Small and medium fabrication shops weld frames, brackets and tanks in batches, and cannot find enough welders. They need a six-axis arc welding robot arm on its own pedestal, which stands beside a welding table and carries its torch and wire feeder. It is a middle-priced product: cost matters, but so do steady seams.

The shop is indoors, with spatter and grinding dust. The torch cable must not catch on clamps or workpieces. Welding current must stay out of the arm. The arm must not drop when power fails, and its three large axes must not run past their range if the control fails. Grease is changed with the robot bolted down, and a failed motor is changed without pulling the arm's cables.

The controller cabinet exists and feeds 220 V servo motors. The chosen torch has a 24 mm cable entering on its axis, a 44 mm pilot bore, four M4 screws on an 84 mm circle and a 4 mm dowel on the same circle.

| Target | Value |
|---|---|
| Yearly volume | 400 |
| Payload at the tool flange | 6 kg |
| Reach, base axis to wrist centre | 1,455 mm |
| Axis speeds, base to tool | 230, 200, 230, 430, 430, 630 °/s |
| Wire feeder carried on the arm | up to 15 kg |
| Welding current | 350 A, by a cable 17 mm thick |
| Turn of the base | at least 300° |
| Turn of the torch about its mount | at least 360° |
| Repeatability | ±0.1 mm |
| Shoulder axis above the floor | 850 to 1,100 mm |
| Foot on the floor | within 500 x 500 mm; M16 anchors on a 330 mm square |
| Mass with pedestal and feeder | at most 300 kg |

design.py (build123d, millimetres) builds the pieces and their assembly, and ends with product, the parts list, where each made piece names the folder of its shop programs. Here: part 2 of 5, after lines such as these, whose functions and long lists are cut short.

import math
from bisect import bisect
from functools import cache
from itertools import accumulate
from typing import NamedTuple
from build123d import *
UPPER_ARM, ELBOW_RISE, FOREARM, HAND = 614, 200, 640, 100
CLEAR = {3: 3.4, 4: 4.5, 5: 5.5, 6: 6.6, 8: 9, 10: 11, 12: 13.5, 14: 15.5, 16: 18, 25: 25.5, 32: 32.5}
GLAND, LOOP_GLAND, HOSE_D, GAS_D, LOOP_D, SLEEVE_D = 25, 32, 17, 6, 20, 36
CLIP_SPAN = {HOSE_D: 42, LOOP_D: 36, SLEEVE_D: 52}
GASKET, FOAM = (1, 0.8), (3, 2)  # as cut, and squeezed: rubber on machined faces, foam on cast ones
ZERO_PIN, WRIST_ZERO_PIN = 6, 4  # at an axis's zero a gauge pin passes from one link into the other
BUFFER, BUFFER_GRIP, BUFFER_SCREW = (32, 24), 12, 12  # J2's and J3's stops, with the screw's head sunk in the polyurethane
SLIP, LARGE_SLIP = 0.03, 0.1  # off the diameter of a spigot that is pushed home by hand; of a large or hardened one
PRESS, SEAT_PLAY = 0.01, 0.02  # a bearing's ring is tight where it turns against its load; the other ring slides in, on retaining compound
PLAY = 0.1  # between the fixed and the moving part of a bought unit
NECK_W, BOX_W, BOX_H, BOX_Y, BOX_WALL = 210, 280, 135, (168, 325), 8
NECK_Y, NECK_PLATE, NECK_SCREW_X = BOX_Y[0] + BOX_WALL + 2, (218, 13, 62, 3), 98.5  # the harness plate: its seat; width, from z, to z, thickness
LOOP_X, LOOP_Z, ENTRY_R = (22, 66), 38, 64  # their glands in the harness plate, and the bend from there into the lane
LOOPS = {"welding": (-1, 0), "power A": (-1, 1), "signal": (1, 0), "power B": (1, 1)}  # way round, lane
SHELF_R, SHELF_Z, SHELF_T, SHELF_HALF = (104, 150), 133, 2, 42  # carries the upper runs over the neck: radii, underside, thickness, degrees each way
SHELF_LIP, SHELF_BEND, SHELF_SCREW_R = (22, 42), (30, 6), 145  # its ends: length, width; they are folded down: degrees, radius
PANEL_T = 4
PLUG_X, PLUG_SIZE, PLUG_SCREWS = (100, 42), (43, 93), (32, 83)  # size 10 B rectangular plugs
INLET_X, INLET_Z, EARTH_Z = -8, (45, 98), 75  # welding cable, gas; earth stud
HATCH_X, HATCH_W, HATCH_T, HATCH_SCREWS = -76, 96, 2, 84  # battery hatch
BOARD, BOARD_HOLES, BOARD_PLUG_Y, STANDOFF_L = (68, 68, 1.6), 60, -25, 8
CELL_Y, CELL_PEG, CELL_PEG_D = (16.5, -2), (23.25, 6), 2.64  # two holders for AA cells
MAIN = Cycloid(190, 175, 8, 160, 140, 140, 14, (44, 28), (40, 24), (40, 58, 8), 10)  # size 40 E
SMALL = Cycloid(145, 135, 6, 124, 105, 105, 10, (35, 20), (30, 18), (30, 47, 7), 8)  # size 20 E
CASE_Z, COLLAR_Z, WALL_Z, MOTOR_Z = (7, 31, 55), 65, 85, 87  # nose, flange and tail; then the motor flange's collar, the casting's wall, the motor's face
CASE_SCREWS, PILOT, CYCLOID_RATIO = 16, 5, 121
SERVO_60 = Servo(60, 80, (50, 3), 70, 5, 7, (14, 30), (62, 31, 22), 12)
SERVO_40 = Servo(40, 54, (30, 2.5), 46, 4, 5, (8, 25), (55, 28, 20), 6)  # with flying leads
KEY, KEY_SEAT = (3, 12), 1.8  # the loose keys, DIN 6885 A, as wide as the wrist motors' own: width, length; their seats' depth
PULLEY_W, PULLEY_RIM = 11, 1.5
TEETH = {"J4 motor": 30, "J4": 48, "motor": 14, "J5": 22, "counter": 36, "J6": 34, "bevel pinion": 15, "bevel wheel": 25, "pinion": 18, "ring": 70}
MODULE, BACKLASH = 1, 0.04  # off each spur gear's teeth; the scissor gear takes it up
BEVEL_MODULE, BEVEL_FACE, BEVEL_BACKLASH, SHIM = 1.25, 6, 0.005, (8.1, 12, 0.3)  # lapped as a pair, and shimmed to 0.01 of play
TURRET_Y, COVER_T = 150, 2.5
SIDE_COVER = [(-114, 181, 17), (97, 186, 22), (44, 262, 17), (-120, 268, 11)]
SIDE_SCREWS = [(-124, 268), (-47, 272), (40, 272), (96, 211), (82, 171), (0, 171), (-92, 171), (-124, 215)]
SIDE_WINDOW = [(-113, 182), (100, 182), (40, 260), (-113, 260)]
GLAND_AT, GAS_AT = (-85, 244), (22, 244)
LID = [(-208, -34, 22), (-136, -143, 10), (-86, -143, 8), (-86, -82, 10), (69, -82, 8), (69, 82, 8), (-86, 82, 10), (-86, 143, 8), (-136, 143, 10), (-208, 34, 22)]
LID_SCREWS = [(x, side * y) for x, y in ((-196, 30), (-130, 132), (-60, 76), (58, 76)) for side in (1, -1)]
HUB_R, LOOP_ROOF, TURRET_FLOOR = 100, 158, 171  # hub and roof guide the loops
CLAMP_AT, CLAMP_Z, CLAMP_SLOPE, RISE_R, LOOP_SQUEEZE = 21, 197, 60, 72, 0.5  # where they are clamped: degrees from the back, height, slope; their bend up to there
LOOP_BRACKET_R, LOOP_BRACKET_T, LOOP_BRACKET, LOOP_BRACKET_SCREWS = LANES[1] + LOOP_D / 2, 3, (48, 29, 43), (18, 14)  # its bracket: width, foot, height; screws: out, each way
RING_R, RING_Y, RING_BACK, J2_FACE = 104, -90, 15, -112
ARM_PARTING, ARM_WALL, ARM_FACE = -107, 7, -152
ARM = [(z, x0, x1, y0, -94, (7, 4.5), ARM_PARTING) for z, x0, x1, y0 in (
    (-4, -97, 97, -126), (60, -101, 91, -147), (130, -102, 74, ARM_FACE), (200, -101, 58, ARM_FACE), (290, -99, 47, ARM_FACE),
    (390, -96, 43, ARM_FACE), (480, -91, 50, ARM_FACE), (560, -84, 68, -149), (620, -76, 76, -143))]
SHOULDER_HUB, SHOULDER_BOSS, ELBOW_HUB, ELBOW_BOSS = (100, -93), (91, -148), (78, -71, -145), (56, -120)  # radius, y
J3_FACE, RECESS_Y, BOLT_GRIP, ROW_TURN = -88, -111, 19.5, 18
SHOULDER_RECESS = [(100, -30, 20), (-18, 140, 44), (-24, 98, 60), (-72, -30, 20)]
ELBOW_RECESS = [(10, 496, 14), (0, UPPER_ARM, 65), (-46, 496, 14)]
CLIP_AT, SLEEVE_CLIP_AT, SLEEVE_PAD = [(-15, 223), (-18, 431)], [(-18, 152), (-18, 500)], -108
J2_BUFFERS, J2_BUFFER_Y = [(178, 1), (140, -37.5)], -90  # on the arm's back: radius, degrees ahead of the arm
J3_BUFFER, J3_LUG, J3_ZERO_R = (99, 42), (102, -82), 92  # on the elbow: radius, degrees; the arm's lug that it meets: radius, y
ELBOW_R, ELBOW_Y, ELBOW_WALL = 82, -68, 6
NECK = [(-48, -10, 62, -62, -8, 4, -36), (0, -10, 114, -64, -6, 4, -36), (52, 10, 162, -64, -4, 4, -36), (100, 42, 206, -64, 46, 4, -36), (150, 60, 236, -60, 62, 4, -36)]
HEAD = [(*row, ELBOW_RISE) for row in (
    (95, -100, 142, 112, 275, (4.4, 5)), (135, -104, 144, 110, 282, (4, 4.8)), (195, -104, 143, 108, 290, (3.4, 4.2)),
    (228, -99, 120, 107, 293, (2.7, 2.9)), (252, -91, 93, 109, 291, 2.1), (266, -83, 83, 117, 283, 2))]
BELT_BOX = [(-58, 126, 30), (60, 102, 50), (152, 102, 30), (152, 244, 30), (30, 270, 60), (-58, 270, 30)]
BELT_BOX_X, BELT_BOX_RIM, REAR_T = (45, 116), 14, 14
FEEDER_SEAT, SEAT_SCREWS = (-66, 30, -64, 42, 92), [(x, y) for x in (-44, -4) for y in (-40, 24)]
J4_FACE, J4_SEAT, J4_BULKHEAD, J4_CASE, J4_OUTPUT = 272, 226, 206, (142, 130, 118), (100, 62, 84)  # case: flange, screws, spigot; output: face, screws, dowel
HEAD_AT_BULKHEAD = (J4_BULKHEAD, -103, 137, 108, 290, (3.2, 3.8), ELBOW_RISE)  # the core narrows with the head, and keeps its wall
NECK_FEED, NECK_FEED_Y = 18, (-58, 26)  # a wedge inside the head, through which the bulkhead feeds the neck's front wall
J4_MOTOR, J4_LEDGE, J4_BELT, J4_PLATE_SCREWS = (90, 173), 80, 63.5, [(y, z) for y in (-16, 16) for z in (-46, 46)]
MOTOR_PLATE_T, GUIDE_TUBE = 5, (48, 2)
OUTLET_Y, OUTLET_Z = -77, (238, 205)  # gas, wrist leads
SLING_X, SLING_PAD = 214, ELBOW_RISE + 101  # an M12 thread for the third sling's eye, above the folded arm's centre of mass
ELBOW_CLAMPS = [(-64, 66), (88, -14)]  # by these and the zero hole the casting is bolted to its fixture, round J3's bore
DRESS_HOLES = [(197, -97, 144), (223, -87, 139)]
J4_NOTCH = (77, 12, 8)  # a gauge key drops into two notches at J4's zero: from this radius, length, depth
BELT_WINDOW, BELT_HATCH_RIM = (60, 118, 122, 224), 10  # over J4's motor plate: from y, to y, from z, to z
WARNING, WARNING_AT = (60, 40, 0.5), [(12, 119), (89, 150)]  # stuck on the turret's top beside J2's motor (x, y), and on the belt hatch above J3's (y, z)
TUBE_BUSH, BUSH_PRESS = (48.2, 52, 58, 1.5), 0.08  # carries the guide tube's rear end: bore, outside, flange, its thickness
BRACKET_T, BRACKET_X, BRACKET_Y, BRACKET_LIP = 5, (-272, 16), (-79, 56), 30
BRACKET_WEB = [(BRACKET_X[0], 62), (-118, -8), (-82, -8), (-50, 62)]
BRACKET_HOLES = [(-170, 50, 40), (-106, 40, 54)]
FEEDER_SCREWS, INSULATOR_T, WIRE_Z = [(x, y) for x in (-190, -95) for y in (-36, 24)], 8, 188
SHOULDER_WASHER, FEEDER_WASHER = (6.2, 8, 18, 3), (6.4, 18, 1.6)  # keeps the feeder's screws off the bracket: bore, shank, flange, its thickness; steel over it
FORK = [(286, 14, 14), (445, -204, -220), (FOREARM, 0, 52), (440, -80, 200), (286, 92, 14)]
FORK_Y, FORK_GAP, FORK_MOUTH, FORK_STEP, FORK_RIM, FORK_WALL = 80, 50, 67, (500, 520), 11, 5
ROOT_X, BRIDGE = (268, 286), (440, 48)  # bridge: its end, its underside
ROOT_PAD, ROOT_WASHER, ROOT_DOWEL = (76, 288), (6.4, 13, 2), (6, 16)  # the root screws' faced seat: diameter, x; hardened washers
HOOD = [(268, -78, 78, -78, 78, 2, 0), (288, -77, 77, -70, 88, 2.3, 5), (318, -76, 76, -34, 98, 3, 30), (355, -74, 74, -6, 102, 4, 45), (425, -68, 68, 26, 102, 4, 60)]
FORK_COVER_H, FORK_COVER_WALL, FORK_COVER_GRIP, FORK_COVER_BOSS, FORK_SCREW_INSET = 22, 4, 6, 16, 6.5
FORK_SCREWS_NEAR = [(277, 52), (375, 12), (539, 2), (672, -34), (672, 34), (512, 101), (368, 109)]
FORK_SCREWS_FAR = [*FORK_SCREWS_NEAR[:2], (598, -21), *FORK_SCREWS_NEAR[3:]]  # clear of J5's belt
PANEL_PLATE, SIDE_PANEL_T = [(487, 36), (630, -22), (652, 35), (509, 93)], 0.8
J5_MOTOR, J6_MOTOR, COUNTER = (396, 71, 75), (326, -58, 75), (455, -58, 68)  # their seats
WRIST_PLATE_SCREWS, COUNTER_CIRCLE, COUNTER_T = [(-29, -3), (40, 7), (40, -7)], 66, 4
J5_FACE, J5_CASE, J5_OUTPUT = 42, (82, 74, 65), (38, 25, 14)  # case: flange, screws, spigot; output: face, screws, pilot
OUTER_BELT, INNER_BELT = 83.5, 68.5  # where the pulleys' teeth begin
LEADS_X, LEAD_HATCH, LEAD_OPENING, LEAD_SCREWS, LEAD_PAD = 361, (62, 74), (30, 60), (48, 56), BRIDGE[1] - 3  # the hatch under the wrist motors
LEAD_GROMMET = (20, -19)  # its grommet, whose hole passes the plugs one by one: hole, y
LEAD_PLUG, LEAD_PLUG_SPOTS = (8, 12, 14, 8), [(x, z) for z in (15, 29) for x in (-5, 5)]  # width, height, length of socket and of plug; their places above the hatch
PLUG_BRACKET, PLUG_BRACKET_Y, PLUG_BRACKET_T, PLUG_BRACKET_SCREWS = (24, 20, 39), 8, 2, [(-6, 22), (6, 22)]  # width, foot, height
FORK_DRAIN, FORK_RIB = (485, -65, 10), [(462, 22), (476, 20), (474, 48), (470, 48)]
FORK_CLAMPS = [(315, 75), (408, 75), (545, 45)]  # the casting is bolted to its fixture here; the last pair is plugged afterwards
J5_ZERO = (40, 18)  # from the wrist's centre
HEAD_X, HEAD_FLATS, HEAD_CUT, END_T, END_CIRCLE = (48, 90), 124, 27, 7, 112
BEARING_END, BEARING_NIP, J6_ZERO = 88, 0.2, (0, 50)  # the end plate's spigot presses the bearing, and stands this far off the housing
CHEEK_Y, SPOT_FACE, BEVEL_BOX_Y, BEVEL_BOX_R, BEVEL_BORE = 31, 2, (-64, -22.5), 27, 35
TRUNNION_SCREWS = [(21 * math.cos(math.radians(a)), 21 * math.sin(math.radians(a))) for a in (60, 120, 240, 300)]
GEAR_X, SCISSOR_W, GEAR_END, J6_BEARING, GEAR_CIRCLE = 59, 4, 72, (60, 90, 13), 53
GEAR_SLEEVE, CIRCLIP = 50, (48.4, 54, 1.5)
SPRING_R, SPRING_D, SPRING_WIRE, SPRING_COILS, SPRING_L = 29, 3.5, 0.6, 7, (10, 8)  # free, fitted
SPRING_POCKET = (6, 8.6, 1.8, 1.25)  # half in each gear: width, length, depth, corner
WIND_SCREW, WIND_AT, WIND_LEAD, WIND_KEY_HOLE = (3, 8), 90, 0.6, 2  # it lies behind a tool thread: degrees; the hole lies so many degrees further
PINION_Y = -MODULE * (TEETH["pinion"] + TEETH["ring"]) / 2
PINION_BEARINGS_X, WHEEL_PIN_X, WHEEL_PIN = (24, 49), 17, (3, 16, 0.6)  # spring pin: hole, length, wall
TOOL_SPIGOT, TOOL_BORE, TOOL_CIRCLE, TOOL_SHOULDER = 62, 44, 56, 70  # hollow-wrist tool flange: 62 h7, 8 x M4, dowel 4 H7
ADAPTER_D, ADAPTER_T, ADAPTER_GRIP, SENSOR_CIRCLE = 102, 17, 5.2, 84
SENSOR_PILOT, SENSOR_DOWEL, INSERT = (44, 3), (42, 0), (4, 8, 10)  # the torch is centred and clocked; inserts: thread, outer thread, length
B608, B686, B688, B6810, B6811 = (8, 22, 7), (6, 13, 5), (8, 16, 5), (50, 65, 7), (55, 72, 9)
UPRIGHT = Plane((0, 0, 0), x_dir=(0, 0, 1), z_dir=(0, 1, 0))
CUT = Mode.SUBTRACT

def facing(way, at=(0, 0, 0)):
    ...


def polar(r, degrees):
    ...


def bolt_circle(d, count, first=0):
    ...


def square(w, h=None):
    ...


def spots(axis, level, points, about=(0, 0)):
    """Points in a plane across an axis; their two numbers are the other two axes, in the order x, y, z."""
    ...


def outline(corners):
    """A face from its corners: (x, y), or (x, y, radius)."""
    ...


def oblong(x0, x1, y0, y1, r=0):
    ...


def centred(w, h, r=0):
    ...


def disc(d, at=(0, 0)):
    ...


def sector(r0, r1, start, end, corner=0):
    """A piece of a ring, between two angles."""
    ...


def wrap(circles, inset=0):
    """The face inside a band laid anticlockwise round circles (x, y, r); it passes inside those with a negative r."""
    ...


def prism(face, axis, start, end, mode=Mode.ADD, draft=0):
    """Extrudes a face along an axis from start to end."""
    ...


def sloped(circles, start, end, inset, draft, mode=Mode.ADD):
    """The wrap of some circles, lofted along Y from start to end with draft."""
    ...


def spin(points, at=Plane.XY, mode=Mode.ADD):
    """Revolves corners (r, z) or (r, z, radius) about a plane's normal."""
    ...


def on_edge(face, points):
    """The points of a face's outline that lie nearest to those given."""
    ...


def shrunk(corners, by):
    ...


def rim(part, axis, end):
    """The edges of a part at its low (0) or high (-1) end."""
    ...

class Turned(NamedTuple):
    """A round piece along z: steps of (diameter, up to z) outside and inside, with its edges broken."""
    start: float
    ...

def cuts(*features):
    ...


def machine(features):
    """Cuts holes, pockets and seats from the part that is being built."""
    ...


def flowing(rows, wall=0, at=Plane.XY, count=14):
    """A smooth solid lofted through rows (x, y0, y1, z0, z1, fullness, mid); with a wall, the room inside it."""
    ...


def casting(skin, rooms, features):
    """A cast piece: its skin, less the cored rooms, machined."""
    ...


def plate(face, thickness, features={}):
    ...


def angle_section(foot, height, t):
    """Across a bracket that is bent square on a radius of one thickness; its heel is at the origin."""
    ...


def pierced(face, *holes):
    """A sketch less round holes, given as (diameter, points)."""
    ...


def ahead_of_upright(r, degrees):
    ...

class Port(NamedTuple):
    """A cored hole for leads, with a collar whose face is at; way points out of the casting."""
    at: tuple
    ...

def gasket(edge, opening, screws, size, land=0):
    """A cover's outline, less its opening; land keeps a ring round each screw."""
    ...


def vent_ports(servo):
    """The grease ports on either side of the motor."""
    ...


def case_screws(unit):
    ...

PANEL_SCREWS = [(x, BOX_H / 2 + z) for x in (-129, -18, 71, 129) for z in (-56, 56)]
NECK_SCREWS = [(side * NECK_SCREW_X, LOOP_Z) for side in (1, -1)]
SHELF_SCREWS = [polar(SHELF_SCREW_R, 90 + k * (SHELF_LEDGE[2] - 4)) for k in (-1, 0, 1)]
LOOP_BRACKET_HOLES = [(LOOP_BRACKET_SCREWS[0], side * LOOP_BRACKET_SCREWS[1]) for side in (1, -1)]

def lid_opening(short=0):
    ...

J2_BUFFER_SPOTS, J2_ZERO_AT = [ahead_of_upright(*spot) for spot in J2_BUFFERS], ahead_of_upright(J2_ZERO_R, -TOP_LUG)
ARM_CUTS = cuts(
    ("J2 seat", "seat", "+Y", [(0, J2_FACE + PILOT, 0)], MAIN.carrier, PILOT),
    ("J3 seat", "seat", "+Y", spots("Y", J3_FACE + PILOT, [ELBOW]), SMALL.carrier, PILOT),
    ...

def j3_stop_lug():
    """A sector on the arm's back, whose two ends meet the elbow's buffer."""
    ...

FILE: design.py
@cache
def arm_skin():
    radius, back = SHOULDER_HUB
    tip, skirt, face = ELBOW_HUB
    with BuildPart() as arm:
        add(flowing(ARM, at=UPRIGHT, count=16))
        spin([(0, back), (radius - 0.5, back, 2), (radius, ARM_PARTING), (radius - 1, RECESS_Y - 3, 4), (0, RECESS_Y - 3)], facing("+Y"))
        spin([(0, skirt), (tip - 0.7, skirt, 2), (tip, ARM_PARTING), (tip - 0.7, face, 9), (0, face)], facing("+Y", (0, 0, UPPER_ARM)))
        sloped(SHOULDER_RECESS, RECESS_Y - 2, -170, 0, -3, CUT)
        sloped(ELBOW_RECESS, RECESS_Y, -170, 0, -3, CUT)
        spin([(0, RECESS_Y), (SHOULDER_BOSS[0] + 2, RECESS_Y), (SHOULDER_BOSS[0] - 3, SHOULDER_BOSS[1], 14), (0, SHOULDER_BOSS[1])], facing("+Y"))
        spin([(0, RECESS_Y + 2), (ELBOW_BOSS[0] + 1, RECESS_Y + 2), (ELBOW_BOSS[0], ELBOW_BOSS[1], 3), (0, ELBOW_BOSS[1])], facing("+Y", (0, 0, UPPER_ARM)))
        prism(outline([(30, 478), (76, 508, 6), (45, 540)]), "Y", ARM_PARTING + 7, ARM_PARTING - 9, draft=2)
        prism(j3_stop_lug(), "Y", ARM_PARTING, J3_LUG[1], draft=1)
        for spot in J2_BUFFER_SPOTS:
            prism(disc(BUFFER[0] + 2, spot), "Y", ARM_PARTING + 2, J2_BUFFER_Y + 2, draft=2)
        for x, z in CLIP_AT:
            prism(oblong(x - 29, x + 29, z - 9, z + 9, 8), "Y", ARM_FACE + 4, ARM_FACE - 1.5, draft=5)
    return arm.part


@cache
def arm_rooms():
    with BuildPart() as hubs:  # they clear the reducers' noses
        for unit, level, top, z in ((MAIN, J2_FACE, SHOULDER_HUB[1], 0), (SMALL, J3_FACE, ELBOW_HUB[1], UPPER_ARM)):
            spin([(0, level + PILOT), (unit.nose / 2 + 3, level + PILOT, 2), (unit.nose / 2 + 4, top + 1), (0, top + 1)], facing("+Y", (0, 0, z)))
    with BuildPart() as hollow:
        add(flowing([(118, *ARM[2][1:]), *ARM[3:7], (515, -88, 56, *ARM[6][3:])], ARM_WALL, UPRIGHT, 10))
        for x, z in SLEEVE_CLIP_AT:
            prism(oblong(x - 35, x + 35, z - 10, z + 10, 8), "Y", -96, SLEEVE_PAD, CUT, draft=5)
        for spot, top in zip(J2_BUFFER_SPOTS, (SLEEVE_PAD, RECESS_Y - 4)):
            prism(disc(BUFFER[0] + 6, spot), "Y", -96, top, CUT, draft=5)
        prism(disc(16, J2_ZERO_AT), "Y", -96, RECESS_Y - 4, CUT, draft=5)
    return hollow.part, hubs.part


def make_upper_arm():
    return casting(arm_skin(), arm_rooms(), ARM_CUTS)


# ================================================================ elbow
ROLL = (0, ELBOW_RISE)
REAR_SCREWS = on_edge(shrunk(BELT_BOX, BELT_BOX_RIM / 2), [(-50, 135), (45, 105), (145, 110), (145, 235), (45, 262), (-50, 262)])
REAR_DOWELS = on_edge(shrunk(BELT_BOX, BELT_BOX_RIM / 2), [(-60, ELBOW_RISE), (160, J4_MOTOR[1])])
REAR_JACKS = on_edge(shrunk(BELT_BOX, BELT_BOX_RIM / 2), [(-60, 175), (160, 198)])
ENTRY_PORT = Port((101.5, -92.5, 121.5), (-0.7, -0.5, -0.5), 46, 44, 54, SLEEVE_D)
J3_PORT = Port((118, 48, 82), (0, 1, 0), 24, 50, 68, 12)
J3_BUFFER_AT = ahead_of_upright(*J3_BUFFER)
ELBOW_CUTS = cuts(
    ("J3 recess", "pocket", "-Y", [(0, ELBOW_Y, 0)], SMALL.flange + 2, J3_FACE + COLLAR_Z - ELBOW_Y),
    ("J3 bore", "seat", "-Y", [(0, J3_FACE + COLLAR_Z, 0)], SMALL.nose, WALL_Z - COLLAR_Z + 1),
    ("J3 threads", "tap", "-Y", spots("Y", J3_FACE + COLLAR_Z, case_screws(SMALL)), SMALL.screw, 22),
    ("J4 recess", "pocket", "+X", spots("X", HEAD[-1][0], [ROLL]), J4_CASE[0] + 2, HEAD[-1][0] - J4_SEAT),
    ("J4 bore", "seat", "+X", spots("X", J4_SEAT, [ROLL]), J4_CASE[2], J4_SEAT - J4_BULKHEAD + 1),
    ("J4 threads", "tap", "+X", spots("X", J4_SEAT, bolt_circle(J4_CASE[1], 12, 15), ROLL), 5, J4_SEAT - J4_BULKHEAD + 2),
    ("rear threads", "tap", "-X", spots("X", BELT_BOX_X[0], REAR_SCREWS), 5, 13),
    ("rear dowel holes", "ream", "-X", spots("X", BELT_BOX_X[0], REAR_DOWELS), 5, 9, 0, 0),  # reamed to the bottom
    ("motor threads", "tap", "-X", spots("X", J4_LEDGE, J4_PLATE_SCREWS, J4_MOTOR), 5, 11),
    ("gas thread", "tap", "-X", [(HEAD[0][0], OUTLET_Y, OUTLET_Z[0])], 12, 12),
    ("gland thread", "tap", "-X", [(HEAD[0][0], OUTLET_Y, OUTLET_Z[1])], GLAND, 12),
    ("clamp holes", "drill", "-Y", spots("Y", FEEDER_SEAT[2], ELBOW_CLAMPS), CLEAR[6], 60),
    ("buffer face", "pocket", "-Y", spots("Y", ELBOW_Y - 2, [J3_BUFFER_AT]), BUFFER[0] + 3, 2),
    ("buffer thread", "tap", "-Y", spots("Y", ELBOW_Y, [J3_BUFFER_AT]), BUFFER_SCREW, 21),
    ("J3 zero hole", "ream", "-Y", [(0, ELBOW_Y, -J3_ZERO_R)], ZERO_PIN, 19),
    ("J4 zero notch", "slot", "+X", [(HEAD[-1][0], 0, ELBOW_RISE + J4_NOTCH[0])], WRIST_ZERO_PIN, J4_NOTCH[2], 0, 0, (0, 0, J4_NOTCH[1])),
    ("sling thread", "tap", "+Z", [(SLING_X, 0, SLING_PAD)], 12, 22),
    ("dress threads", "tap", "-Y", DRESS_HOLES, 5, 8, 4),
    ("feeder threads", "tap", "+Z", spots("Z", FEEDER_SEAT[4], SEAT_SCREWS), 8, 15))


@cache
def elbow_skin():
    x0, x1, y0, y1, top = FEEDER_SEAT
    with BuildPart() as elbow:
        spin([(0, ELBOW_Y), (ELBOW_R, ELBOW_Y, 2), (ELBOW_R + 1, -36), (ELBOW_R, J3_FACE + WALL_Z, 4), (0, J3_FACE + WALL_Z)], facing("+Y"))
        prism(outline([(x0 - 10, 20), (x1, 20), (x1, top), (x0 + 6, top, 8), (x0 - 12, 66, 10)]), "Y", y0, -7)
        prism(oblong(x0 + 6, x1 - 6, y0 + 8, y1, 10), "Z", top - 12, top)
        prism(oblong(x0 + 16, x1 - 16, top - 26, top - 6, 5), "Y", y1 - 8, y1)  # stiffens the feeder's seat
        prism(outline(BELT_BOX), "X", *BELT_BOX_X)
        prism(oblong(172, 250, -26, 26, 10), "Z", ELBOW_RISE + 75, SLING_PAD, draft=14)
        prism(oblong(-10, 10, -J3_ZERO_R - 10, 6 - ELBOW_R, 5), "Y", ELBOW_Y, ELBOW_Y + 18)
        add(flowing(HEAD, count=12))
        add(flowing(NECK, at=UPRIGHT, count=10))
        prism(disc(BUFFER[0] + 2, J3_BUFFER_AT), "Y", ELBOW_Y - 2, ELBOW_Y + 12)
        ENTRY_PORT.add_collar()
        J3_PORT.add_collar()
    return elbow.part


@cache
def elbow_rooms():
    head = flowing([(HEAD[0][0] + 8, *HEAD[0][1:]), HEAD[1], HEAD_AT_BULKHEAD], ELBOW_WALL + 1, count=6)
    neck = flowing([(*row, 4, -36) for row in ((-2, 74, 110, -64, -8), (36, 68, 144, -64, -7), (62, 49, 168, -64, -3), (84, 42, 188, -64, 22), (104, 50, 202, -64, 44), (146, 66, 204, -60, 62))],
                   ELBOW_WALL + 2, UPRIGHT, 11)
    with BuildPart() as ways:
        prism(shrunk(BELT_BOX, BELT_BOX_RIM), "X", BELT_BOX_X[0] - 4, BELT_BOX_X[1] - 8)
        for side in (1, -1):  # ledges for J4's motor
            prism(oblong(J4_MOTOR[0] - 25, 160, J4_MOTOR[1] + side * 37, J4_MOTOR[1] + side * 95, 5), "X", J4_LEDGE + 2, J4_LEDGE + 12, CUT)
        for y, z in J4_PLATE_SCREWS:
            prism(disc(12, (J4_MOTOR[0] + y, J4_MOTOR[1] + z)), "X", J4_LEDGE, J4_LEDGE + 4, CUT)
        ENTRY_PORT.add_hole()
        J3_PORT.add_hole()
    with BuildPart() as bosses:  # behind the buffer's thread and a dress thread, and at the bulkhead's foot
        prism(disc(24, J3_BUFFER_AT), "Y", ELBOW_Y, ELBOW_Y + 30)
        prism(disc(14, DRESS_HOLES[0][::2]), "Y", DRESS_HOLES[0][1] - 10, DRESS_HOLES[0][1] + 15)
        foot = Pos(J4_BULKHEAD, HEAD_AT_BULKHEAD[3] + ELBOW_WALL)
        prism(foot * outline([(-NECK_FEED + 4, 0), (4, 0), (4, NECK_FEED)]), "Y", *NECK_FEED_Y)
    return head - bosses.part, neck - bosses.part, ways.part


def make_elbow():
    return casting(elbow_skin(), elbow_rooms(), ELBOW_CUTS)


# ================================================================ forearm
WRIST = (FOREARM, 0)
J5_SEAT = J5_FACE + 23

FORK_SCREWS = {side: on_edge(wrap(FORK, FORK_SCREW_INSET), points) for side, points in ((1, FORK_SCREWS_FAR), (-1, FORK_SCREWS_NEAR))}
J5_PLATE_SPOTS = [(J5_MOTOR[0] - x, J5_MOTOR[2] + z) for x, z in WRIST_PLATE_SCREWS]
J6_PLATE_SPOTS = [(J6_MOTOR[0] + x, J6_MOTOR[2] + z) for x, z in WRIST_PLATE_SCREWS]
COUNTER_SPOTS = [(COUNTER[0] + x, COUNTER[2] + z) for x, z in bolt_circle(COUNTER_CIRCLE, 3, 60)]  # clear of both belts
TUBE_SHOULDER, ROOT_SCREWS, ROOT_DOWEL_AT = ROOT_PAD[1] - 3, bolt_circle(J4_OUTPUT[1], 8, 22.5), [(J4_OUTPUT[2] / 2, 0)]
FOREARM_CUTS = cuts(
    ("J4 seat", "seat", "-X", [(ROOT_X[0], 0, 0)], J4_OUTPUT[0], J4_FACE - ROOT_X[0]),
    ("tube bore", "seat", "-X", [(J4_FACE, 0, 0)], GUIDE_TUBE[0] + 0.1, TUBE_SHOULDER - J4_FACE),
    ("cable bore", "pocket", "-X", [(TUBE_SHOULDER, 0, 0)], TOOL_BORE, ROOT_PAD[1] - TUBE_SHOULDER + 3),
    ("J4 zero notch", "slot", "-X", [(ROOT_X[0], 0, J4_NOTCH[0])], WRIST_ZERO_PIN, J4_NOTCH[2], 0, 0, (0, 0, J4_NOTCH[1])),
    ("J5 zero hole", "ream", "-Y", spots("Y", -FORK_Y, [J5_ZERO], WRIST), WRIST_ZERO_PIN, FORK_Y - FORK_MOUTH + 1),
    ("hatch threads", "tap", "-Z", spots("Z", LEAD_PAD, square(*LEAD_SCREWS), (LEADS_X, 0)), 4, 10),
    ("drain thread", "tap", "-Z", [FORK_DRAIN], 6, 17),
    ("far clamp hole", "drill", "+Y", spots("Y", FORK_GAP + FORK_WALL, FORK_CLAMPS[:1]), CLEAR[6], FORK_WALL + 2),
    ("near clamp hole", "drill", "-Y", spots("Y", -FORK_GAP - FORK_WALL, FORK_CLAMPS[1:2]), CLEAR[6], FORK_WALL + 2),
    ("far clamp thread", "tap", "+Y", spots("Y", FORK_MOUTH + FORK_WALL, FORK_CLAMPS[2:]), 6, FORK_WALL + 3),
    ("near clamp thread", "tap", "-Y", spots("Y", -FORK_MOUTH - FORK_WALL, FORK_CLAMPS[2:]), 6, FORK_WALL + 3),
    ("root holes", "drill", "-X", spots("X", J4_FACE, ROOT_SCREWS), CLEAR[6], ROOT_PAD[1] - J4_FACE + 1),
    ("root dowel hole", "ream", "-X", spots("X", J4_FACE, ROOT_DOWEL_AT), ROOT_DOWEL[0], ROOT_DOWEL[1] / 2 + 0.5),
    ("J5 recess", "pocket", "+Y", spots("Y", FORK_Y, [WRIST]), J5_CASE[0] + 1, FORK_Y - J5_SEAT),
    ("J5 bore", "seat", "+Y", spots("Y", J5_SEAT, [WRIST]), J5_CASE[2] + SEAT_PLAY, 19),
    ("J5 threads", "tap", "+Y", spots("Y", J5_SEAT, bolt_circle(J5_CASE[1], 6, 30), WRIST), 4, 12),
    ("J5 motor threads", "tap", "+Y", spots("Y", J5_MOTOR[1], J5_PLATE_SPOTS), 4, 10),
    ("far cover threads", "tap", "+Y", spots("Y", FORK_Y, FORK_SCREWS[1]), 4, 8),
    ("bearing bore", "seat", "-Y", spots("Y", -FORK_Y, [WRIST]), B6810[1] + SEAT_PLAY, FORK_Y - FORK_MOUTH + 1),
    ("J6 motor threads", "tap", "-Y", spots("Y", J6_MOTOR[1], J6_PLATE_SPOTS), 4, 11),
    ("countershaft threads", "tap", "-Y", spots("Y", COUNTER[1], COUNTER_SPOTS), 4, 11),
    ("near cover threads", "tap", "-Y", spots("Y", -FORK_Y, FORK_SCREWS[-1]), 4, 8))


@cache
def forearm_skin():
    gap, mouth, (step0, step1) = FORK_GAP, FORK_MOUTH, FORK_STEP
    with BuildPart() as forearm:
        prism(wrap(FORK), "Y", -FORK_Y, FORK_Y)
        add(flowing(HOOD, count=10))
        with BuildPart(mode=CUT):  # the fork, open below and closed above by the bridge
            prism(outline([(BRIDGE[0], -gap, 30), (step0, -gap, 15), (step1, -mouth, 15), (720, -mouth), (720, mouth), (step1, mouth, 15), (step0, gap, 15), (BRIDGE[0], gap, 30)]), "Z", -100, 140)
            prism(oblong(-gap, gap, -100, BRIDGE[1], 12), "X", ROOT_X[1], BRIDGE[0] + 35)
        prism(disc(ROOT_PAD[0]), "X", ROOT_X[1] - 1, ROOT_PAD[1])
        spin([(0, J5_FACE + 6), (44, J5_FACE + 6, 3), (45, mouth + 2), (0, mouth + 2)], facing("+Y", (FOREARM, 0, 0)))
        prism(Pos(LEADS_X, 0) * centred(*LEAD_HATCH, 5), "Z", LEAD_PAD, BRIDGE[1] + 1)
        prism(outline(FORK_RIB), "Y", gap - 5, gap + 2)
        prism(disc(13, FORK_DRAIN[:2]), "Z", FORK_DRAIN[2], FORK_DRAIN[2] + 6)
    return forearm.part


@cache
def forearm_rooms():
    floor, (step0, step1) = FORK_GAP + FORK_WALL, FORK_STEP
    rooms = []
    for side, end in ((1, FOREARM - 20), (-1, FOREARM - 44)):  # the belts' pockets
        with BuildPart() as pocket:
            prism(wrap(FORK, FORK_RIM), "Y", side * floor, side * (FORK_Y + 4))
            shallow = side * (FORK_MOUTH + FORK_WALL)
            prism(outline([(step0 - 4, side * 40), (step0 - 4, side * floor), (step1 - 4, shallow), (end, shallow), (end, side * 90), (720, side * 90), (720, side * 40)]), "Z", -70, 130, CUT)
            for level, points in ((J5_MOTOR[1], J5_PLATE_SPOTS),) if side > 0 else ((J6_MOTOR[1], J6_PLATE_SPOTS + COUNTER_SPOTS),):
                for point in points:
                    prism(disc(11, point), "Y", side * (floor - 1), level, CUT)
        rooms.append(pocket.part)
    with BuildPart() as bridge:  # the wrist motors' room
        prism(wrap(FORK, FORK_WALL), "Y", -FORK_GAP + 1, FORK_GAP - 1)
        prism(outline([(292, -60), (BRIDGE[0] - FORK_WALL, -60), (BRIDGE[0] - FORK_WALL, 60), (292, 60)]), "Z", BRIDGE[1] + FORK_WALL, 130, Mode.INTERSECT)
        for (x, y, z), way in ((J5_MOTOR, -1), (J6_MOTOR, 1)):
            prism(oblong(x - 23 * way, x + 32 * way, z - 21.5, z + 21.5, 4), "Y", -way * (FORK_GAP - 2), -way * (floor + 1))
        prism(Pos(LEADS_X, 0) * centred(*LEAD_OPENING, 5), "Z", LEAD_PAD - 1, BRIDGE[1] + FORK_WALL + 1)
    return *rooms, bridge.part


def make_forearm():
    return casting(forearm_skin(), forearm_rooms(), FOREARM_CUTS)


def fork_cover_cuts(side):
    out = "+Y" if side > 0 else "-Y"
    return cuts(
        ("screw pockets", "pocket", out, spots("Y", side * FORK_COVER_H, FORK_SCREWS[side]), 8.4, FORK_COVER_H - FORK_COVER_GRIP),
        ("screw holes", "pocket", out, spots("Y", side * FORK_COVER_GRIP, FORK_SCREWS[side]), CLEAR[4], FORK_COVER_GRIP + 0.1))


@cache
def fork_cover_skin(side):
    with BuildPart() as cover:
        sloped(FORK, 0, side * FORK_COVER_H, 0, 3)
        fillet(rim(cover, "Y", -(side > 0)), 12)
    return cover.part


@cache
def fork_cover_rooms(side):
    with BuildPart() as room:
        sloped(FORK, -side * 4, side * (FORK_COVER_H - FORK_COVER_WALL), FORK_COVER_WALL, 3)
        fillet(rim(room, "Y", -(side > 0)), 7.5)
        for point in FORK_SCREWS[side]:
            prism(disc(FORK_COVER_BOSS, point), "Y", side * FORK_COVER_H, -side * 5, CUT, draft=2)
    return (room.part,)


def make_fork_cover(side):
    return casting(fork_cover_skin(side), fork_cover_rooms(side), fork_cover_cuts(side))


# ================================================================ wrist housing
BEARING_X = BEARING_END - J6_BEARING[2]
PINION_SHOULDER = PINION_BEARINGS_X[1] + B608[2]
WRIST_CUTS = cuts(
    ("bearing seat", "seat", "+X", [(HEAD_X[1], 0, 0)], J6_BEARING[1], HEAD_X[1] - BEARING_X),
    ("gear room", "pocket", "+X", [(BEARING_X, 0, 0)], 78, BEARING_X - GEAR_X + 2),
    ("seal seat", "seat", "+X", [(GEAR_X - 2, 0, 0)], 58, 5),
    ("sleeve bore", "pocket", "+X", [(GEAR_X - 7, 0, 0)], 51, 5),
    ("end threads", "tap", "+X", spots("X", HEAD_X[1], bolt_circle(END_CIRCLE, 8, 22.5)), 4, 13),
    ("J6 zero hole", "ream", "+X", spots("X", HEAD_X[1], [J6_ZERO]), WRIST_ZERO_PIN, 8),
    ("J5 zero hole", "ream", "-Y", spots("Y", BEVEL_BOX_Y[0] + 5, [J5_ZERO]), WRIST_ZERO_PIN, 8),
    ("inlet face", "pocket", "+Z", [(GEAR_X + 7, 0, HEAD_FLATS / 2)], 12, 1.5),
    ("grease inlet", "tap", "+Z", [(GEAR_X + 7, 0, HEAD_FLATS / 2 - 1.5)], 6, 24),
    ("outlet face", "pocket", "+Z", [(-10, PINION_Y, BEVEL_BOX_R + 1)], 12, 2.5, 2),
    ("grease outlet", "tap", "+Z", [(-10, PINION_Y, BEVEL_BOX_R - 1.5)], 6, 11),
    ("wheel bore", "seat", "-X", [(-BEVEL_BOX_R, PINION_Y, 0)], BEVEL_BORE, BEVEL_BOX_R + 20),
    ("shaft bore", "seat", "-X", [(20, PINION_Y, 0)], B608[1] + SEAT_PLAY, PINION_SHOULDER - 20),
    ("pinion room", "pocket", "-X", [(PINION_SHOULDER, PINION_Y, 0)], 20.5, GEAR_END + 1.2 - PINION_SHOULDER),
    ("trunnion bore", "seat", "-Y", [(0, BEVEL_BOX_Y[0], 0)], BEVEL_BORE, BEVEL_BOX_Y[1] - BEVEL_BOX_Y[0] + 1),
    ("screw face", "pocket", "-Y", [(0, CHEEK_Y, 0)], BEVEL_BORE - 0.5, SPOT_FACE),
    ("pilot bore", "ream", "-Y", [(0, CHEEK_Y + SPOT_FACE, 0)], J5_OUTPUT[2], J5_FACE - CHEEK_Y),
    ("trunnion threads", "tap", "-Y", spots("Y", BEVEL_BOX_Y[0], TRUNNION_SCREWS), 3, 8),
    ("cheek holes", "drill", "+Y", spots("Y", J5_FACE, bolt_circle(J5_OUTPUT[1], 6)), CLEAR[5], J5_FACE - CHEEK_Y))


def octagon(inset=0):
    a, b = HEAD_FLATS / 2 - inset, HEAD_FLATS / 2 - HEAD_CUT - inset * 0.4
    return outline([(x, y, 14) for x, y in ((a, -b), (a, b), (b, a), (-b, a), (-a, b), (-a, -b), (-b, -a), (b, -a))])


@cache
def wrist_skin():
    r, reach = BEVEL_BOX_R, HEAD_X[0] + 6
    with BuildPart() as wrist:
        prism(octagon(), "X", HEAD_X[1], HEAD_X[0], draft=1.5)
        fillet(rim(wrist, "X", 0), 5)
        prism(outline([(-r, -r + 2, 7), (20, -r - 5, 40), (reach, -44), (reach, 44), (20, r + 5, 40), (-r, r - 2, 7)]), "Y", BEVEL_BOX_Y[0] + 5, BEVEL_BOX_Y[1])
        prism(outline([(-r, -r + 2, 7), (34, -r - 3, 14), (34, r + 3, 14), (-r, r - 2, 7)]), "Y", BEVEL_BOX_Y[0], BEVEL_BOX_Y[0] + 6)
        prism(outline([(-25, -20, 20), (reach, -44), (reach, 44), (-25, 20, 20)]), "Y", CHEEK_Y, J5_FACE - 1)
        prism(disc(J5_OUTPUT[0] + 2), "Y", CHEEK_Y, J5_FACE)
    return wrist.part


def make_wrist_housing():
    return casting(wrist_skin(), (), WRIST_CUTS)


# ================================================================ sheet and plate
PANEL_MID = BOX_H / 2
PLUG_SPOTS = [(x + u, PANEL_MID + v) for x in PLUG_X for u, v in square(*PLUG_SCREWS)]
PANEL_CUTS = cuts(
    ("plug threads", "tap", "-Z", spots("Z", 0, PLUG_SPOTS), 4, PANEL_T + 2),
    ("hatch threads", "tap", "-Z", spots("Z", 0, square(HATCH_SCREWS), (HATCH_X, PANEL_MID)), 4, PANEL_T + 2))


def panel_blank():
    with BuildSketch() as panel:
        add(pierced(oblong(-BOX_W / 2 + 3, BOX_W / 2 - 3, 3, BOX_H - 3, 5), (CLEAR[5], PANEL_SCREWS), (CLEAR[GLAND], [(INLET_X, INLET_Z[0])]), (12.5, [(INLET_X, INLET_Z[1])]), (CLEAR[6], [(INLET_X, EARTH_Z)])))
        with Locations(*((x, PANEL_MID) for x in PLUG_X)):
            RectangleRounded(35, 65, 2, mode=CUT)  # cut-out of a size 10 B plug
        with Locations((HATCH_X, PANEL_MID)):
            RectangleRounded(BOARD[0] + 4, BOARD[1] + 4, 4, mode=CUT)
    return panel.sketch.face()


def make_connector_panel():
    return plate(panel_blank(), PANEL_T, PANEL_CUTS)


HATCH_CUTS = cuts(("standoff holes", "drill", "+Z", spots("Z", HATCH_T, square(BOARD_HOLES)), 4.2, HATCH_T + 1))


def hatch_blank():
    return pierced(oblong(-HATCH_W / 2, HATCH_W / 2, -HATCH_W / 2, HATCH_W / 2, 5), (CLEAR[4], square(HATCH_SCREWS)))


def make_battery_hatch():
    return plate(hatch_blank(), HATCH_T, HATCH_CUTS)


def make_backup_board():  # keeps the encoders' counts without mains
    pegs = [(-side * CELL_PEG[0], y + side * CELL_PEG[1]) for y in CELL_Y for side in (1, -1)]
    return plate(pierced(oblong(-BOARD[0] / 2, BOARD[0] / 2, -BOARD[1] / 2, BOARD[1] / 2), (3.2, square(BOARD_HOLES)), (CELL_PEG_D, pegs)), BOARD[2])


def make_turret_lid():
    return plate(pierced(outline(LID), (CLEAR[5], LID_SCREWS)), COVER_T)


def make_lid_gasket():
    return plate(gasket(outline(LID), lid_opening(6), LID_SCREWS, 5), FOAM[0])


def make_side_gasket():
    return plate(gasket(wrap(SIDE_COVER), outline([(*corner, 10) for corner in SIDE_WINDOW]), SIDE_SCREWS, 5), GASKET[0])


def make_panel_gasket():
    return plate(gasket(oblong(-BOX_W / 2 + 3, BOX_W / 2 - 3, 3, BOX_H - 3, 5), oblong(-BOX_W / 2 + 19, BOX_W / 2 - 19, 20, BOX_H - 20, 6), PANEL_SCREWS, 5), GASKET[0])


def make_hatch_gasket():
    return plate(gasket(centred(HATCH_W, HATCH_W, 5), centred(BOARD[0] + 4, BOARD[1] + 4, 4), square(HATCH_SCREWS), 4), GASKET[0])


def make_fork_gasket():  # fits either side
    return plate(gasket(wrap(FORK), wrap(FORK, FORK_WALL), sorted({*FORK_SCREWS[1], *FORK_SCREWS[-1]}), 4, 12), GASKET[0])


def make_harness_plate():  # the loops drop into its open slots, so that the harness comes out through the connector box
    width, low, high, thickness = NECK_PLATE
    with BuildSketch() as blank:
        add(pierced(oblong(-width / 2, width / 2, low, high, 4), (CLEAR[5], NECK_SCREWS)))
        with Locations(*((-way * LOOP_X[lane], LOOP_Z) for way, lane in LOOPS.values())):
            Circle(CLEAR[LOOP_GLAND] / 2, mode=CUT)
            Rectangle(LOOP_D + 1, high, align=(Align.CENTER, Align.MIN), mode=CUT)
    return plate(blank.sketch.face(), thickness)


def shelf_blank():
    return pierced(sector(*SHELF_R, 90 - SHELF_HALF, 90 + SHELF_HALF), (CLEAR[4], SHELF_SCREWS))


def make_loop_shelf():
    (length, width), (angle, radius) = SHELF_LIP, SHELF_BEND
    with BuildPart() as shelf:
        prism(shelf_blank(), "Z", 0, SHELF_T)
        for side in (1, -1):
            end = Plane(Rot(Z=90 + side * SHELF_HALF) * facing("+Y" if side > 0 else "-Y", (SHELF_R[0] + width / 2, 0, SHELF_T / 2)).location)
            hinge = Axis(end.origin - (0, 0, radius + SHELF_T / 2), end.x_dir)
            across_lip = end * centred(width, SHELF_T)
            revolve(across_lip, hinge if side < 0 else -hinge, angle)
            extrude(across_lip.rotate(hinge, -side * angle), length, dir=end.z_dir.rotate(Axis((0, 0, 0), end.x_dir), -side * angle))
    return shelf.part


CLAMP_HOLES = square(*polar(CLIP_SPAN[LOOP_D], 90 - CLAMP_SLOPE))  # one diagonal for each side


def make_loop_bracket():
    width, foot, height = LOOP_BRACKET
    with BuildPart() as bracket:
        prism(angle_section(foot, height, LOOP_BRACKET_T), "Y", -width / 2, width / 2)
        machine(cuts(("foot holes", "pocket", "-Z", spots("Z", 0, LOOP_BRACKET_HOLES), CLEAR[6], LOOP_BRACKET_T),
                     ("clamp holes", "pocket", "-X", spots("X", 0, CLAMP_HOLES, (0, CLAMP_Z - TURRET_FLOOR)), CLEAR[6], LOOP_BRACKET_T)))
    return bracket.part


def make_lead_hatch():  # it comes down with the wrist motors' plugs on it
    return plate(pierced(centred(*LEAD_HATCH, 5), (CLEAR[4], square(*LEAD_SCREWS)), (LEAD_GROMMET[0], [(0, LEAD_GROMMET[1])]), (CLEAR[3], PLUG_BRACKET_SCREWS)), COVER_T)


PLUG_WINDOW = (LEAD_PLUG[0] + 0.2, LEAD_PLUG[1] + 0.2)


def make_plug_bracket():
    (width, foot, height), y, t = PLUG_BRACKET, PLUG_BRACKET_Y, PLUG_BRACKET_T
    with BuildPart() as bracket:
        prism(Pos(y, 0) * angle_section(foot, height, t), "X", -width / 2, width / 2)
        for spot in LEAD_PLUG_SPOTS:
            prism(Pos(spot) * centred(*PLUG_WINDOW), "Y", y, y + t, CUT)
        machine(cuts(("screw holes", "pocket", "-Z", spots("Z", 0, PLUG_BRACKET_SCREWS), CLEAR[3], t)))
    return bracket.part


def make_lead_gasket():
    return plate(gasket(centred(*LEAD_HATCH, 5), centred(*LEAD_OPENING, 5), square(*LEAD_SCREWS), 4), FOAM[0])


BELT_HATCH = [v + side * BELT_HATCH_RIM for v, side in zip(BELT_WINDOW, (-1, 1, -1, 1))]
BELT_HATCH_SCREWS = [(y, z) for y in (BELT_HATCH[0] + 6, BELT_HATCH[1] - 6) for z in (BELT_HATCH[2] + 6, BELT_HATCH[3] - 6)]


def make_belt_hatch():  # J4's belt is checked and tensioned through it
    return plate(pierced(oblong(*BELT_HATCH, 6), (CLEAR[4], BELT_HATCH_SCREWS)), HATCH_T)


def make_belt_gasket():
    return plate(gasket(oblong(*BELT_HATCH, 6), oblong(*BELT_WINDOW, 10), BELT_HATCH_SCREWS, 4), GASKET[0])


def make_side_cover():
    return plate(pierced(wrap(SIDE_COVER), (CLEAR[5], SIDE_SCREWS), (CLEAR[GLAND], [GLAND_AT]), (12.5, [GAS_AT])), COVER_T)


def make_side_panel():
    return plate(outline([(*corner, 3) for corner in PANEL_PLATE]), SIDE_PANEL_T)


def warning_plate():
    return plate(centred(*WARNING[:2], 3), WARNING[2])


def motor_threads(servo, count):
    return cuts(("motor threads", "tap", "+Z", spots("Z", MOTOR_PLATE_T, bolt_circle(servo.circle, count, 45)), servo.screw, MOTOR_PLATE_T + 2))


def motor_plate_blank(edge, servo, screws, size):
    """Slots let the motor be drawn away to tension its belt."""
    with BuildSketch() as blank:
        add(edge)
        Circle(servo.spigot[0] / 2 + 0.2, mode=CUT)
        with Locations(*screws):
            SlotCenterToCenter(3, CLEAR[size], mode=CUT)
    return blank.sketch.face()


J4_PLATE_CUTS, WRIST_PLATE_CUTS = motor_threads(SERVO_60, 4), motor_threads(SERVO_40, 2)


def j4_plate_blank():
    edge = outline([(x, y, 4) for x, y in ((32, -34), (32, 34), (24, 53), (-24, 53), (-32, 34), (-32, -34), (-24, -53), (24, -53))])
    return motor_plate_blank(edge, SERVO_60, J4_PLATE_SCREWS, 5)


def make_j4_motor_plate():
    return plate(j4_plate_blank(), MOTOR_PLATE_T, J4_PLATE_CUTS)


def wrist_plate_blank():
    edge = outline([(x, y, 3) for x, y in ((-37, -8), (-21, -21), (48, -21), (48, 21), (-21, 21), (-37, 8))])
    return motor_plate_blank(edge, SERVO_40, WRIST_PLATE_SCREWS, 4)


def make_wrist_motor_plate():
    return plate(wrist_plate_blank(), MOTOR_PLATE_T, WRIST_PLATE_CUTS)


# The rear plate is bedded in flange sealant. J4's bearing floats in it, and two jacking screws lift it off its dowels.
REAR_CUTS = cuts(
    ("bearing seat", "seat", "+Z", spots("Z", REAR_T, [ROLL]), B6811[1] + SEAT_PLAY, B6811[2]),
    ("bearing relief", "pocket", "+Z", spots("Z", REAR_T - B6811[2], [ROLL]), 66, 1),
    ("bush seat", "seat", "+Z", spots("Z", REAR_T - B6811[2] - 1, [ROLL]), TUBE_BUSH[1], REAR_T - B6811[2] - 0.5),
    ("jacking threads", "tap", "-Z", spots("Z", 0, REAR_JACKS), 5, REAR_T + 2),
    ("hatch threads", "tap", "-Z", spots("Z", 0, BELT_HATCH_SCREWS), 4, 9),
    ("screw holes", "pocket", "+Z", spots("Z", REAR_T, REAR_SCREWS), CLEAR[5], REAR_T + 0.2),
    ("dowel holes", "ream", "+Z", spots("Z", REAR_T, REAR_DOWELS), 5, 7))


def make_rear_plate():
    with BuildPart() as rear:
        prism(outline(BELT_BOX), "Z", 0, REAR_T)
        prism(oblong(*BELT_WINDOW, 10), "Z", 0, REAR_T, CUT)
        machine(REAR_CUTS)
    return rear.part


END_SPIGOT = (J6_BEARING[1] - LARGE_SLIP, HEAD_X[1] + BEARING_NIP - BEARING_END)
END_CUTS = cuts(
    ("seal seat", "seat", "-Z", [(0, 0, 0)], TOOL_SHOULDER + 10, 5),
    ("flange hole", "pocket", "-Z", [(0, 0, 5)], TOOL_SHOULDER + 2, END_T - 4.5),
    ("screw holes", "pocket", "-Z", spots("Z", END_SPIGOT[1], [*bolt_circle(END_CIRCLE, 8, 22.5), J6_ZERO]), CLEAR[4], END_T - END_SPIGOT[1] + 0.2))


def make_end_plate():
    with BuildPart() as end:
        prism(octagon(), "Z", END_SPIGOT[1], END_T)
        prism(disc(END_SPIGOT[0]), "Z", 0, END_SPIGOT[1])
        machine(END_CUTS)
    return end.part


def make_feeder_insulator():  # keeps the welding current out of the arm
    return plate(pierced(oblong(-215, -70, -50, 38, 6), (CLEAR[6], FEEDER_SCREWS)), INSULATOR_T)


BRACKET_R = 10
WEB_END = BRACKET_WEB[-1][0]


def bracket_web():
    """The hanging web, up to where its bend begins; z = 0 is the elbow's axis."""
    top = FEEDER_SEAT[4] - BRACKET_R
    with BuildSketch() as web:
        add(pierced(outline([(BRACKET_X[0], top), *((*p, 6) for p in BRACKET_WEB), (WEB_END, top)]), *((d, [(x, z)]) for x, z, d in BRACKET_HOLES)))
    return web.sketch.face()


def bracket_shelf():
    (x0, x1), (y0, y1), bend = BRACKET_X, BRACKET_Y, BRACKET_R + BRACKET_T
    near, far, relief = y0 + bend, y1 - bend, 2
    corners = [(x0, near), (WEB_END, near), (WEB_END, near + relief), (x1, near + relief, 6), (x1, far - relief, 6), (WEB_END, far - relief), (WEB_END, far), (x0, far)]
    return pierced(outline(corners), (CLEAR[8], SEAT_SCREWS), (SHOULDER_WASHER[1] + 0.3, FEEDER_SCREWS))


def make_feeder_bracket():
    seat, (y0, y1), bend = FEEDER_SEAT[4], BRACKET_Y, BRACKET_R + BRACKET_T
    with BuildPart() as bracket:
        prism(bracket_shelf(), "Z", seat, seat + BRACKET_T)
        prism(bracket_web(), "Y", y1 - BRACKET_T, y1)
        prism(oblong(BRACKET_X[0], WEB_END, seat + BRACKET_T - BRACKET_LIP, seat - BRACKET_R), "Y", y0, y0 + BRACKET_T)
        for y, side in ((y0 + bend, -1), (y1 - bend, 1)):
            with BuildSketch(Plane.YZ.offset(BRACKET_X[0])):
                with Locations((y, seat - BRACKET_R)):
                    Circle(bend)
                    Circle(BRACKET_R, mode=CUT)
                    Rectangle(bend, bend, align=(Align.MIN if side > 0 else Align.MAX, Align.MIN), mode=Mode.INTERSECT)
            extrude(amount=WEB_END - BRACKET_X[0])
    return bracket.part


# ================================================================ turned pieces
def motor_flange(unit, servo):
    """Carries the motor on the reducer's tail, with the seal of the input gear and two ports into the grease."""
    seat = COLLAR_Z + 0.5
    shape = Turned(CASE_Z[2], [(unit.flange, COLLAR_Z), (unit.nose - LARGE_SLIP, MOTOR_Z)],
                   [(unit.tail, seat), (unit.seal[1], seat + unit.seal[2]), (unit.hub[0] + 6, MOTOR_Z - servo.spigot[1] - 0.5), (servo.spigot[0], MOTOR_Z)])
    return shape, cuts(("screw holes", "pocket", "+Z", spots("Z", COLLAR_Z, case_screws(unit)), CLEAR[unit.screw], COLLAR_Z - CASE_Z[2] + 0.2),
                       ("motor threads", "tap", "+Z", spots("Z", MOTOR_Z, bolt_circle(servo.circle, 4, 45)), servo.screw, 15),
                       ("grease ports", "tap", "+Z", spots("Z", MOTOR_Z, vent_ports(servo)), 8, 13),
                       ("grease ways", "pocket", "-Z", spots("Z", seat, bolt_circle(servo.frame - 5, 2, 90)), 14, 11))


def key_seat(d, middle):
    ends = KEY[1] - KEY[0]
    return ("key seat", "slot", "+X", [(d / 2, 0, middle - ends / 2)], KEY[0], KEY_SEAT, 0, 0, (0, 0, ends))


J4_INPUT_CIRCLE, J4_BORE, J4_PULLEY_SEAT, J4_KEY = 67, 50, 57, J4_BELT - (PULLEY_W + PULLEY_RIM) / 2
J4_SHAFT = (Turned(BELT_BOX_X[0] - B6811[2], [(B6811[0] + PRESS, BELT_BOX_X[0]), (J4_PULLEY_SEAT, J4_BELT), (59, J4_BULKHEAD - 6), (76, J4_BULKHEAD), (56 - SLIP, J4_BULKHEAD + 2.5)], [(J4_BORE, J4_BULKHEAD + 2.5)]),
            cuts(("screw holes", "drill", "+Z", spots("Z", J4_BULKHEAD, bolt_circle(J4_INPUT_CIRCLE, 6)), CLEAR[4], 6.2), key_seat(J4_PULLEY_SEAT, J4_KEY)))

COUNTER_BEARINGS = (INNER_BELT, OUTER_BELT + 4.5)  # one under each belt
STUB_END = COUNTER_BEARINGS[1] + B686[2] - 0.2
COUNTER_SEAT = (Turned(-COUNTER[1], [(COUNTER_CIRCLE + 10, COUNTER_T - COUNTER[1]), (10.5, INNER_BELT), (B688[0], COUNTER_BEARINGS[1]), (B686[0], STUB_END)], edge=0.3),
                cuts(("screw holes", "drill", "+Z", spots("Z", COUNTER_T - COUNTER[1], bolt_circle(COUNTER_CIRCLE, 3, 60)), 6, COUNTER_T + 0.2),
                     ("end thread", "tap", "+Z", [(0, 0, STUB_END)], 4, 10)))
TRUNNION_BEARING_Y, BEVEL_BEARINGS = FORK_Y - 3 - B6810[2], (-BEVEL_BOX_Y[0] - 3, FORK_Y - B608[2])
# The trunnion is bedded in flange sealant, and its bearings are sealed.
TRUNNION = (Turned(BEVEL_BEARINGS[0], [(BEVEL_BORE - SLIP, -BEVEL_BOX_Y[0]), (B6810[0] + PRESS, FORK_Y - 3), (54, FORK_Y)],
                   [(B608[1] - PRESS, BEVEL_BEARINGS[0] + B608[2]), (18, BEVEL_BEARINGS[1]), (B608[1] - PRESS, FORK_Y)]),
            cuts(("screw holes", "drill", "+Z", spots("Z", FORK_Y, TRUNNION_SCREWS), CLEAR[3], FORK_Y + BEVEL_BOX_Y[0] + 0.2)))
SPACER = (Turned(PINION_BEARINGS_X[0] + B608[2], [(12, PINION_BEARINGS_X[1])], [(8.1, PINION_BEARINGS_X[1])], 0.3), {})
BEVEL_SPACER = Turned(BEVEL_BEARINGS[0] + B608[2], [(12, BEVEL_BEARINGS[1])], [(8.1, BEVEL_BEARINGS[1])], 0.3)
GEAR_FACE, GEAR_DOWELS, WIND_SPOT = BEARING_X - 4, bolt_circle(GEAR_CIRCLE - 1, 2), [polar(TOOL_CIRCLE / 2, WIND_AT)]
TOOL_FLANGE = (Turned(GEAR_FACE + 0.5, [(J6_BEARING[0], BEARING_END), (TOOL_SHOULDER, HAND - 5), (TOOL_SPIGOT - 0.02, HAND)], [(TOOL_BORE, HAND)]),
               cuts(("tool threads", "tap", "+Z", spots("Z", HAND, bolt_circle(TOOL_CIRCLE, 8)), 4, 8),
                    ("dowel hole", "ream", "+Z", spots("Z", HAND, [polar(TOOL_CIRCLE / 2, 22.5)]), 4, 6),
                    ("counterbores", "pocket", "+Z", spots("Z", HAND, bolt_circle(GEAR_CIRCLE, 4, 67.5)), 6, 5),
                    ("gear holes", "drill", "+Z", spots("Z", HAND - 5, bolt_circle(GEAR_CIRCLE, 4, 67.5)), CLEAR[3], HAND - 5 - GEAR_FACE),
                    ("gear dowel holes", "ream", "-Z", spots("Z", GEAR_FACE + 0.5, GEAR_DOWELS), 3, 6.5, 0, 0),
                    ("key hole", "drill", "-Z", spots("Z", GEAR_FACE + 0.5, WIND_SPOT), WIND_KEY_HOLE, HAND - 9.5 - GEAR_FACE)))
SENSOR_X = HAND + ADAPTER_T
ADAPTER = (Turned(HAND - 3, [(ADAPTER_D, SENSOR_X), (SENSOR_PILOT[0] - SLIP, SENSOR_X + SENSOR_PILOT[1])], [(TOOL_SPIGOT + SLIP, HAND), (36, SENSOR_X + SENSOR_PILOT[1])]),
           cuts(("counterbores", "pocket", "+Z", spots("Z", SENSOR_X, bolt_circle(TOOL_CIRCLE, 8)), 10, ADAPTER_T - ADAPTER_GRIP),  # the earthed heads lie 7 below the torch
                ("screw holes", "drill", "+Z", spots("Z", HAND + ADAPTER_GRIP, bolt_circle(TOOL_CIRCLE, 8)), CLEAR[4], ADAPTER_GRIP + 0.2),
                ("dowel hole", "ream", "+Z", spots("Z", SENSOR_X, [polar(TOOL_CIRCLE / 2, 22.5)]), 4, ADAPTER_T + 0.5),
                ("sensor dowel hole", "ream", "+Z", spots("Z", SENSOR_X, [SENSOR_DOWEL]), 4, 8),
                ("insert threads", "tap", "+Z", spots("Z", SENSOR_X, bolt_circle(SENSOR_CIRCLE, 4, 22.5)), INSERT[1], INSERT[2] + 2),
                ("J6 zero notch", "slot", "+Z", spots("Z", SENSOR_X, [J6_ZERO]), WRIST_ZERO_PIN, ADAPTER_T + 3.2, 0, 0, (0, 4, 0))))
TUBE_X = (BELT_BOX_X[0] - REAR_T - 3, TUBE_SHOULDER)


def make_guide_tube():
    with BuildPart() as tube:
        prism(pierced(disc(GUIDE_TUBE[0]), (GUIDE_TUBE[0] - 2 * GUIDE_TUBE[1], [(0, 0)])), "Z", *TUBE_X)
    return tube.part


# ================================================================ gears and pulleys
def involute(teeth, module=MODULE, backlash=BACKLASH, steps=4):
    """(radius, half angle) up one flank of a 20 degree tooth."""
    pitch = teeth * module / 2
    base, root, tip = pitch * math.cos(math.radians(20)), pitch - 1.25 * module, pitch + module
    roll = lambda r: math.tan(a := math.acos(min(base / r, 1))) - a
    low = max(base, root)
    radii = [root] * (root < base) + [low + (tip - low) * (k / steps) ** 1.5 for k in range(steps + 1)]
    return [(r, math.degrees((math.pi * module / 2 - backlash) / (2 * pitch) + roll(pitch) - roll(r))) for r in radii]


def cut_teeth(teeth, start, end):
    """Hobs the gaps; a tooth stands on +x."""
    flank, step = involute(teeth), 360 / teeth
    rise, fall = [polar(r, a) for r, a in flank], [polar(r, step - a) for r, a in flank]
    out = [polar(flank[-1][0] + 1, a) for a in (flank[-1][1], step - flank[-1][1])]
    gap = Face(Wire([Edge.make_spline(rise), *Wire.make_polygon([rise[-1], *out, fall[-1]], close=False).edges(), Edge.make_spline(fall), Edge.make_line(fall[0], rise[0])]))
    tool = prism(gap, "Z", start, end, Mode.PRIVATE)
    with PolarLocations(0, teeth):
        add(tool, mode=CUT, clean=False)


def tip_diameter(name):
    return MODULE * (TEETH[name] + 2)


PINION_TEETH, SCISSOR_TEETH, RING_TEETH = (GEAR_X - 0.5, GEAR_END + 0.5), (GEAR_X, GEAR_X + SCISSOR_W), (GEAR_X + SCISSOR_W + PLAY, GEAR_END)
PINION_SHAFT = Turned(9, [(B608[0], PINION_SHOULDER + SHIM[2]), (12, PINION_TEETH[0]), (tip_diameter("pinion"), PINION_TEETH[1])], edge=0.3)
PINION_CUTS = cuts(("pin hole", "drill", "+X", [(B608[0] / 2, 0, WHEEL_PIN_X)], WHEEL_PIN[0], B608[0] + 0.5))
RING_GEAR = Turned(HEAD_X[0] + 1, [(GEAR_SLEEVE, RING_TEETH[0]), (tip_diameter("ring"), RING_TEETH[1]), (66, BEARING_X)], [(TOOL_BORE, GEAR_FACE), (J6_BEARING[0] + LARGE_SLIP, BEARING_X)], 0.3)
RING_CUTS = cuts(("flange threads", "tap", "+Z", spots("Z", GEAR_FACE, bolt_circle(GEAR_CIRCLE, 4, 67.5)), 3, 7.5),
                 ("dowel holes", "ream", "+Z", spots("Z", GEAR_FACE, GEAR_DOWELS), 3, 4.5),
                 ("winding thread", "tap", "+Z", spots("Z", GEAR_FACE, WIND_SPOT), WIND_SCREW[0], GEAR_FACE - RING_TEETH[0] + 1.5))
CIRCLIP_GROOVE = (CIRCLIP[0], GEAR_X - CIRCLIP[2] - PLAY, GEAR_X)  # diameter, from, to
SCISSOR_GEAR = Turned(GEAR_X, [(tip_diameter("ring"), SCISSOR_TEETH[1])], [(GEAR_SLEEVE + LARGE_SLIP, SCISSOR_TEETH[1])], 0.3)
SCISSOR_CUTS = cuts(("winding hole", "drill", "+Z", spots("Z", SCISSOR_TEETH[1], [polar(TOOL_CIRCLE / 2, WIND_AT + WIND_LEAD)]), WIND_SCREW[0], SCISSOR_W + 0.3))
SCISSOR_TURN = math.degrees(2 * BACKLASH / (MODULE * TEETH["ring"] / 2))  # it takes up the play of both gears
SPRING_ANGLES = [22.5 + 90 * k for k in range(4)]


def spring_places(side):
    """Each spring bears on the ring gear (side 1) with one end, and on the scissor gear (-1) with the other."""
    return [Rot(Z=a - SCISSOR_TURN * (side < 0)) * Pos(SPRING_R, side * (SPRING_POCKET[1] - SPRING_L[1]) / 2) for a in SPRING_ANGLES]


def cut_spring_pockets(side, z):
    width, length, depth, corner = SPRING_POCKET
    for place in spring_places(side):
        prism(place * centred(width, length, corner), "Z", z, z + side * depth, CUT)


def make_pinion_shaft():
    with BuildPart() as gear:
        PINION_SHAFT.revolve()
        cut_teeth(TEETH["pinion"], *PINION_TEETH)
        machine(PINION_CUTS)
    return gear.part
